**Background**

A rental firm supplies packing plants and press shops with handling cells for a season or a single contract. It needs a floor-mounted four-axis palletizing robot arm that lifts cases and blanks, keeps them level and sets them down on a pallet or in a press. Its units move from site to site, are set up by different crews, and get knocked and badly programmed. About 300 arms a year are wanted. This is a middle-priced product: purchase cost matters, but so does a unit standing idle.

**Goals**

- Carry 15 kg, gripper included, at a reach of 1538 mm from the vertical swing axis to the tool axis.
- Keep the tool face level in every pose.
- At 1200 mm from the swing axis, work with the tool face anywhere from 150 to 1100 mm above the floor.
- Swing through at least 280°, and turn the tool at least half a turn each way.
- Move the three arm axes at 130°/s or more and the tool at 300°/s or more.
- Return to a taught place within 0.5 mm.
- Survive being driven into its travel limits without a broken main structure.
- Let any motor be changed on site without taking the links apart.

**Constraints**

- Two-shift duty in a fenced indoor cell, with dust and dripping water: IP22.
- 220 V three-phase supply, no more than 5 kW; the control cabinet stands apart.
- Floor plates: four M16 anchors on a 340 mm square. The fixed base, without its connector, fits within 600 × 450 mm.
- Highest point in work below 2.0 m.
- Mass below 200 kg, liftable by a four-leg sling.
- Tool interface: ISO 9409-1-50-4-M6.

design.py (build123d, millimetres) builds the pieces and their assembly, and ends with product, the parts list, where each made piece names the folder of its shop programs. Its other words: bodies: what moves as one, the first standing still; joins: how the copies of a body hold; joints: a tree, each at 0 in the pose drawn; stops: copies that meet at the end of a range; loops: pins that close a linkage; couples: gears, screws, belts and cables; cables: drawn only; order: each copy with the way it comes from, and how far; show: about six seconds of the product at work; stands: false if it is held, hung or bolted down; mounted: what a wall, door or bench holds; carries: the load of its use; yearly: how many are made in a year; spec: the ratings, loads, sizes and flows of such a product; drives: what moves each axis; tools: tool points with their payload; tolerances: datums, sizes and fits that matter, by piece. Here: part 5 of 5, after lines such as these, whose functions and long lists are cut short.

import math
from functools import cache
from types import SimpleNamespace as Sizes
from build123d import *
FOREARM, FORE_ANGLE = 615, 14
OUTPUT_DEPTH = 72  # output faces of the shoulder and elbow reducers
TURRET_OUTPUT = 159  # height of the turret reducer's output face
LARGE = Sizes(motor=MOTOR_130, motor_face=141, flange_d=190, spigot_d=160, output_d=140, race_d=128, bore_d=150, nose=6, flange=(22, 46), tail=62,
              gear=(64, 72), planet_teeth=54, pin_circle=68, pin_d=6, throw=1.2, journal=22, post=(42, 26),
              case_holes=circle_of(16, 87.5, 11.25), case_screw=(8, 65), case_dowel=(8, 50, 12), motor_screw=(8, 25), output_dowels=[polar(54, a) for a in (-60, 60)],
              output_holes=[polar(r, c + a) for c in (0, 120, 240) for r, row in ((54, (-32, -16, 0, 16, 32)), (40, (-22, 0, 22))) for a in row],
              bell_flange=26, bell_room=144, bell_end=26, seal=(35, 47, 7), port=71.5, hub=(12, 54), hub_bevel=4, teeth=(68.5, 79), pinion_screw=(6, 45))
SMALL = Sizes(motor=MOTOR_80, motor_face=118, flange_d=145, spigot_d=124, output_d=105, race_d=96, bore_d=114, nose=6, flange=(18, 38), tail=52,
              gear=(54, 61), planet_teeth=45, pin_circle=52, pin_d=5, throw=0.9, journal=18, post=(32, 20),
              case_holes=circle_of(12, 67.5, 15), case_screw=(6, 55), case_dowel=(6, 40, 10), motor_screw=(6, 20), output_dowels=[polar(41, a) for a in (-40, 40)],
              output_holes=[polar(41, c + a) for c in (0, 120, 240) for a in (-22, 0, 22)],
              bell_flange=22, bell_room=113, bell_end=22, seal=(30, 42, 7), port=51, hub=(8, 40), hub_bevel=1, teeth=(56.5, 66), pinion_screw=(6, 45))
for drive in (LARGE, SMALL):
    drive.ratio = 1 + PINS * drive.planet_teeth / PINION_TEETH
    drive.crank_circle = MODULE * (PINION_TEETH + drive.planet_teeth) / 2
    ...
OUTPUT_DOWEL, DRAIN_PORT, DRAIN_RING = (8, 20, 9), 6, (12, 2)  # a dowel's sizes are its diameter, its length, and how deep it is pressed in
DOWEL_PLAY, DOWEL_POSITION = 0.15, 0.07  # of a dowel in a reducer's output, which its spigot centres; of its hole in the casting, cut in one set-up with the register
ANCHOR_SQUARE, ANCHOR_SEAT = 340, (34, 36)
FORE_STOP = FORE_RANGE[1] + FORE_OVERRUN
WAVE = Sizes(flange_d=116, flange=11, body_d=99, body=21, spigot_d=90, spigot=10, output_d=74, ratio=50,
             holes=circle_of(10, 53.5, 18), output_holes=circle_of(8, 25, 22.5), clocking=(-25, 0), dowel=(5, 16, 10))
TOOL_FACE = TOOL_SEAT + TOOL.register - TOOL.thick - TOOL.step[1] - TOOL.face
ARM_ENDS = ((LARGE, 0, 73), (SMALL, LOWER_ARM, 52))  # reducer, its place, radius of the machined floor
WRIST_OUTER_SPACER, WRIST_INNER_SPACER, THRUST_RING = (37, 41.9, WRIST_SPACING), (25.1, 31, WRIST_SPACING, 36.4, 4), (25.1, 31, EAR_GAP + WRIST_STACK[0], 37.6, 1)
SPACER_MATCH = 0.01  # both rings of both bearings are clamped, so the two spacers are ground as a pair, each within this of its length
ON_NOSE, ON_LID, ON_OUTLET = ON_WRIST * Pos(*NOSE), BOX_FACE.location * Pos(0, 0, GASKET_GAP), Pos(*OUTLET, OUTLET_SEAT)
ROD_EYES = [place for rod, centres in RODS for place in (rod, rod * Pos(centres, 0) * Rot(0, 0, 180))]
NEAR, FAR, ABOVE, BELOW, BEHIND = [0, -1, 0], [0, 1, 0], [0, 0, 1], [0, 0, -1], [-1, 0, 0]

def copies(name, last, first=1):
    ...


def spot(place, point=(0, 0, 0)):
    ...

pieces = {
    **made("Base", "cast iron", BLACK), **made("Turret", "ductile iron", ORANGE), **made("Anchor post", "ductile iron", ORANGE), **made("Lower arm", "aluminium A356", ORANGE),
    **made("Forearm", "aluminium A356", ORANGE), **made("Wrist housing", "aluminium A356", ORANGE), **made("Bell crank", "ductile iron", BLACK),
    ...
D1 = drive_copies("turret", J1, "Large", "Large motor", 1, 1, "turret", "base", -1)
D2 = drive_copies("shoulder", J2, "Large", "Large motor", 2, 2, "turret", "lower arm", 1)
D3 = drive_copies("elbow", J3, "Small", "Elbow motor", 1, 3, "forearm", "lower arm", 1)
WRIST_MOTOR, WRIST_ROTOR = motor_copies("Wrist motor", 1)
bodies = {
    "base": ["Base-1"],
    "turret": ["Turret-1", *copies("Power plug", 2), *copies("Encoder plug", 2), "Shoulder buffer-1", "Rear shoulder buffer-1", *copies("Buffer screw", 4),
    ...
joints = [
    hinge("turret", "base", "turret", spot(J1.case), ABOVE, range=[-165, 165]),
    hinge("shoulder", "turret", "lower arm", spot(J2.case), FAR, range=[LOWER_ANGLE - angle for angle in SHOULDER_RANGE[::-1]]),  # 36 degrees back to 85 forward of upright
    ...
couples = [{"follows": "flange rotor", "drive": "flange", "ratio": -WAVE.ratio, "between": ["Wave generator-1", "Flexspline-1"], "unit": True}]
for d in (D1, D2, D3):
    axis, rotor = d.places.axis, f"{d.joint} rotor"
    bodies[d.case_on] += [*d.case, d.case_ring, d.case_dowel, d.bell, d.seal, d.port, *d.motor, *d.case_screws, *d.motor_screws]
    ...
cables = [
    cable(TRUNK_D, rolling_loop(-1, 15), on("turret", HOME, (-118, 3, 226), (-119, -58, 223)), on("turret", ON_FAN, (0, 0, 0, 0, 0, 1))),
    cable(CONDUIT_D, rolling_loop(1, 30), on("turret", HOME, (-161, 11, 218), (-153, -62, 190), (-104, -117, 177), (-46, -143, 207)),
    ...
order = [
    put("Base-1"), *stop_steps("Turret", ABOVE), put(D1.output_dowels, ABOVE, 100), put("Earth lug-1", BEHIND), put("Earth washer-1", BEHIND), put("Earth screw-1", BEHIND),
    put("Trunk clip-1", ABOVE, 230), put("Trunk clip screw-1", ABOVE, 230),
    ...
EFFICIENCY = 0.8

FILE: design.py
def rating(joint, stator, rotor, torque, ratio, reducer):
    """A 3000 rpm servo gives three times its rated torque at its peak; its drive holds that down to 2.5 times the reducer's rating."""
    rated = round(torque * ratio * EFFICIENCY)
    return {"joint": joint, "by": [stator, rotor], "rated": rated, "peak": min(3 * rated, int(2.5 * reducer)), "speed": round(3000 * 6 / ratio), "brake": True}


def dowel_holes(drive, x, z):
    return [{"at": [round(x + a, 3), round(b, 3), z], "position": DOWEL_POSITION} for a, b in drive.output_dowels]


def spacer_length(bore, outer, length, *_):
    middle = (bore + outer) / 4
    return {"datums": [[middle, 0, length]], "features": [{"at": [middle, 0, 0], "place": SPACER_MATCH}]}


tolerances = {"Base": {"features": dowel_holes(LARGE, 0, TURRET_OUTPUT - OUTPUT_DOWEL[2] / 2)},
              "Lower arm": {"features": [hole for drive, x, _ in ARM_ENDS for hole in dowel_holes(drive, x, OUTPUT_DEPTH + OUTPUT_DOWEL[2] / 2)]},
              "Wrist inner spacer": spacer_length(*WRIST_INNER_SPACER), "Wrist outer spacer": spacer_length(*WRIST_OUTER_SPACER)}
DOWELS = {"Base-1": D1.output_dowels, "Turret-1": [D1.case_dowel, D2.case_dowel, *copies("Post dowel", 2)], "Lower arm-1": [*D2.output_dowels, *D3.output_dowels],
          "Forearm-1": [D3.case_dowel], "Tool flange-1": ["Flange dowel-1"]}
product = {
    "name": "Four-axis palletizing robot arm",
    "yearly": 300,
    "pieces": pieces,
    "bodies": bodies,
    "joins": [*([d.seal, d.bell, "press"] for d in (D1, D2, D3)), ["Outlet insert-1", "Outlet bush-1", "press"], *(["Outlet bush-1", half, "clamp"] for half in copies("Outlet half", 2)),
              *([pin, casting, "press"] for casting, pins in DOWELS.items() for pin in pins), ["Lead sleeve-1", "Lead clip-2", "clamp"],
              *([f"{name} buffer-1", f"{name} stop pin-1", "overmould"] for name in ("Turret", "Elbow")),
              ["Main plug-1", "Main socket-1", "snap"]],
    "joints": joints,
    "loops": [{"between": ["rear rod", "crank"], "at": spot(ROD_EYES[0]), "axis": FAR}, {"between": ["upper rod", "wrist"], "at": spot(ROD_EYES[3]), "axis": FAR}],
    "couples": couples,
    "stops": [{"joint": "wrist", "at": FORE_STOP - FORE_ANGLE, "between": ["Forearm buffer-1", "Bell crank-1"]}],
    "drives": [rating("turret", D1.motor[1], D1.rotor, 6, LARGE.ratio, 780), rating("shoulder", D2.motor[1], D2.rotor, 6, LARGE.ratio, 780),
               rating("elbow", D3.motor[1], D3.rotor, 3.2, SMALL.ratio, 260), rating("flange", WRIST_MOTOR[1], WRIST_ROTOR, 1.27, WAVE.ratio, 51)],
    "tools": [{"on": "Tool flange-1", "at": spot(ON_NOSE, (0, 0, TOOL_FACE)), "payload_kg": 15}],
    "cables": cables,
    "order": order,
    "tolerances": tolerances,
    "show": [{"move": {"turret": -50, "shoulder": 20, "elbow": -5}, "seconds": 1}, {"move": {"shoulder": 62, "elbow": 5}, "seconds": 1},
             {"move": {"shoulder": 15, "elbow": -10}, "seconds": 1}, {"move": {"turret": 70, "flange": 360}, "seconds": 1.5},
             {"move": {"shoulder": 75, "elbow": 45}, "seconds": 1}, {"move": {"turret": 0, "shoulder": 0, "elbow": 0, "flange": 0}, "seconds": 1.5}],
    "carries": [{"on": ["Tool flange-1"], "newtons": 300}],  # the 15 kg payload, lifted at 1 g
    "stands": False,
    "mounted": ["Base-1"],  # on four M16 anchors, inside a fence whose gate is in the stop circuit: the links and rods have no guards of their own
    "spec": {"grams": 155000,
             "volts": 220, "watts": 5000,
             "ip": 22,  # drives, pivots, both boxes and the outlet are sealed; the drum is shielded from drips by the turret's skirt, and drains
             "mates": [["Tool flange-1", "PCD 50"], ["Base-1", f"holes {ANCHOR_SQUARE}"]]},
}
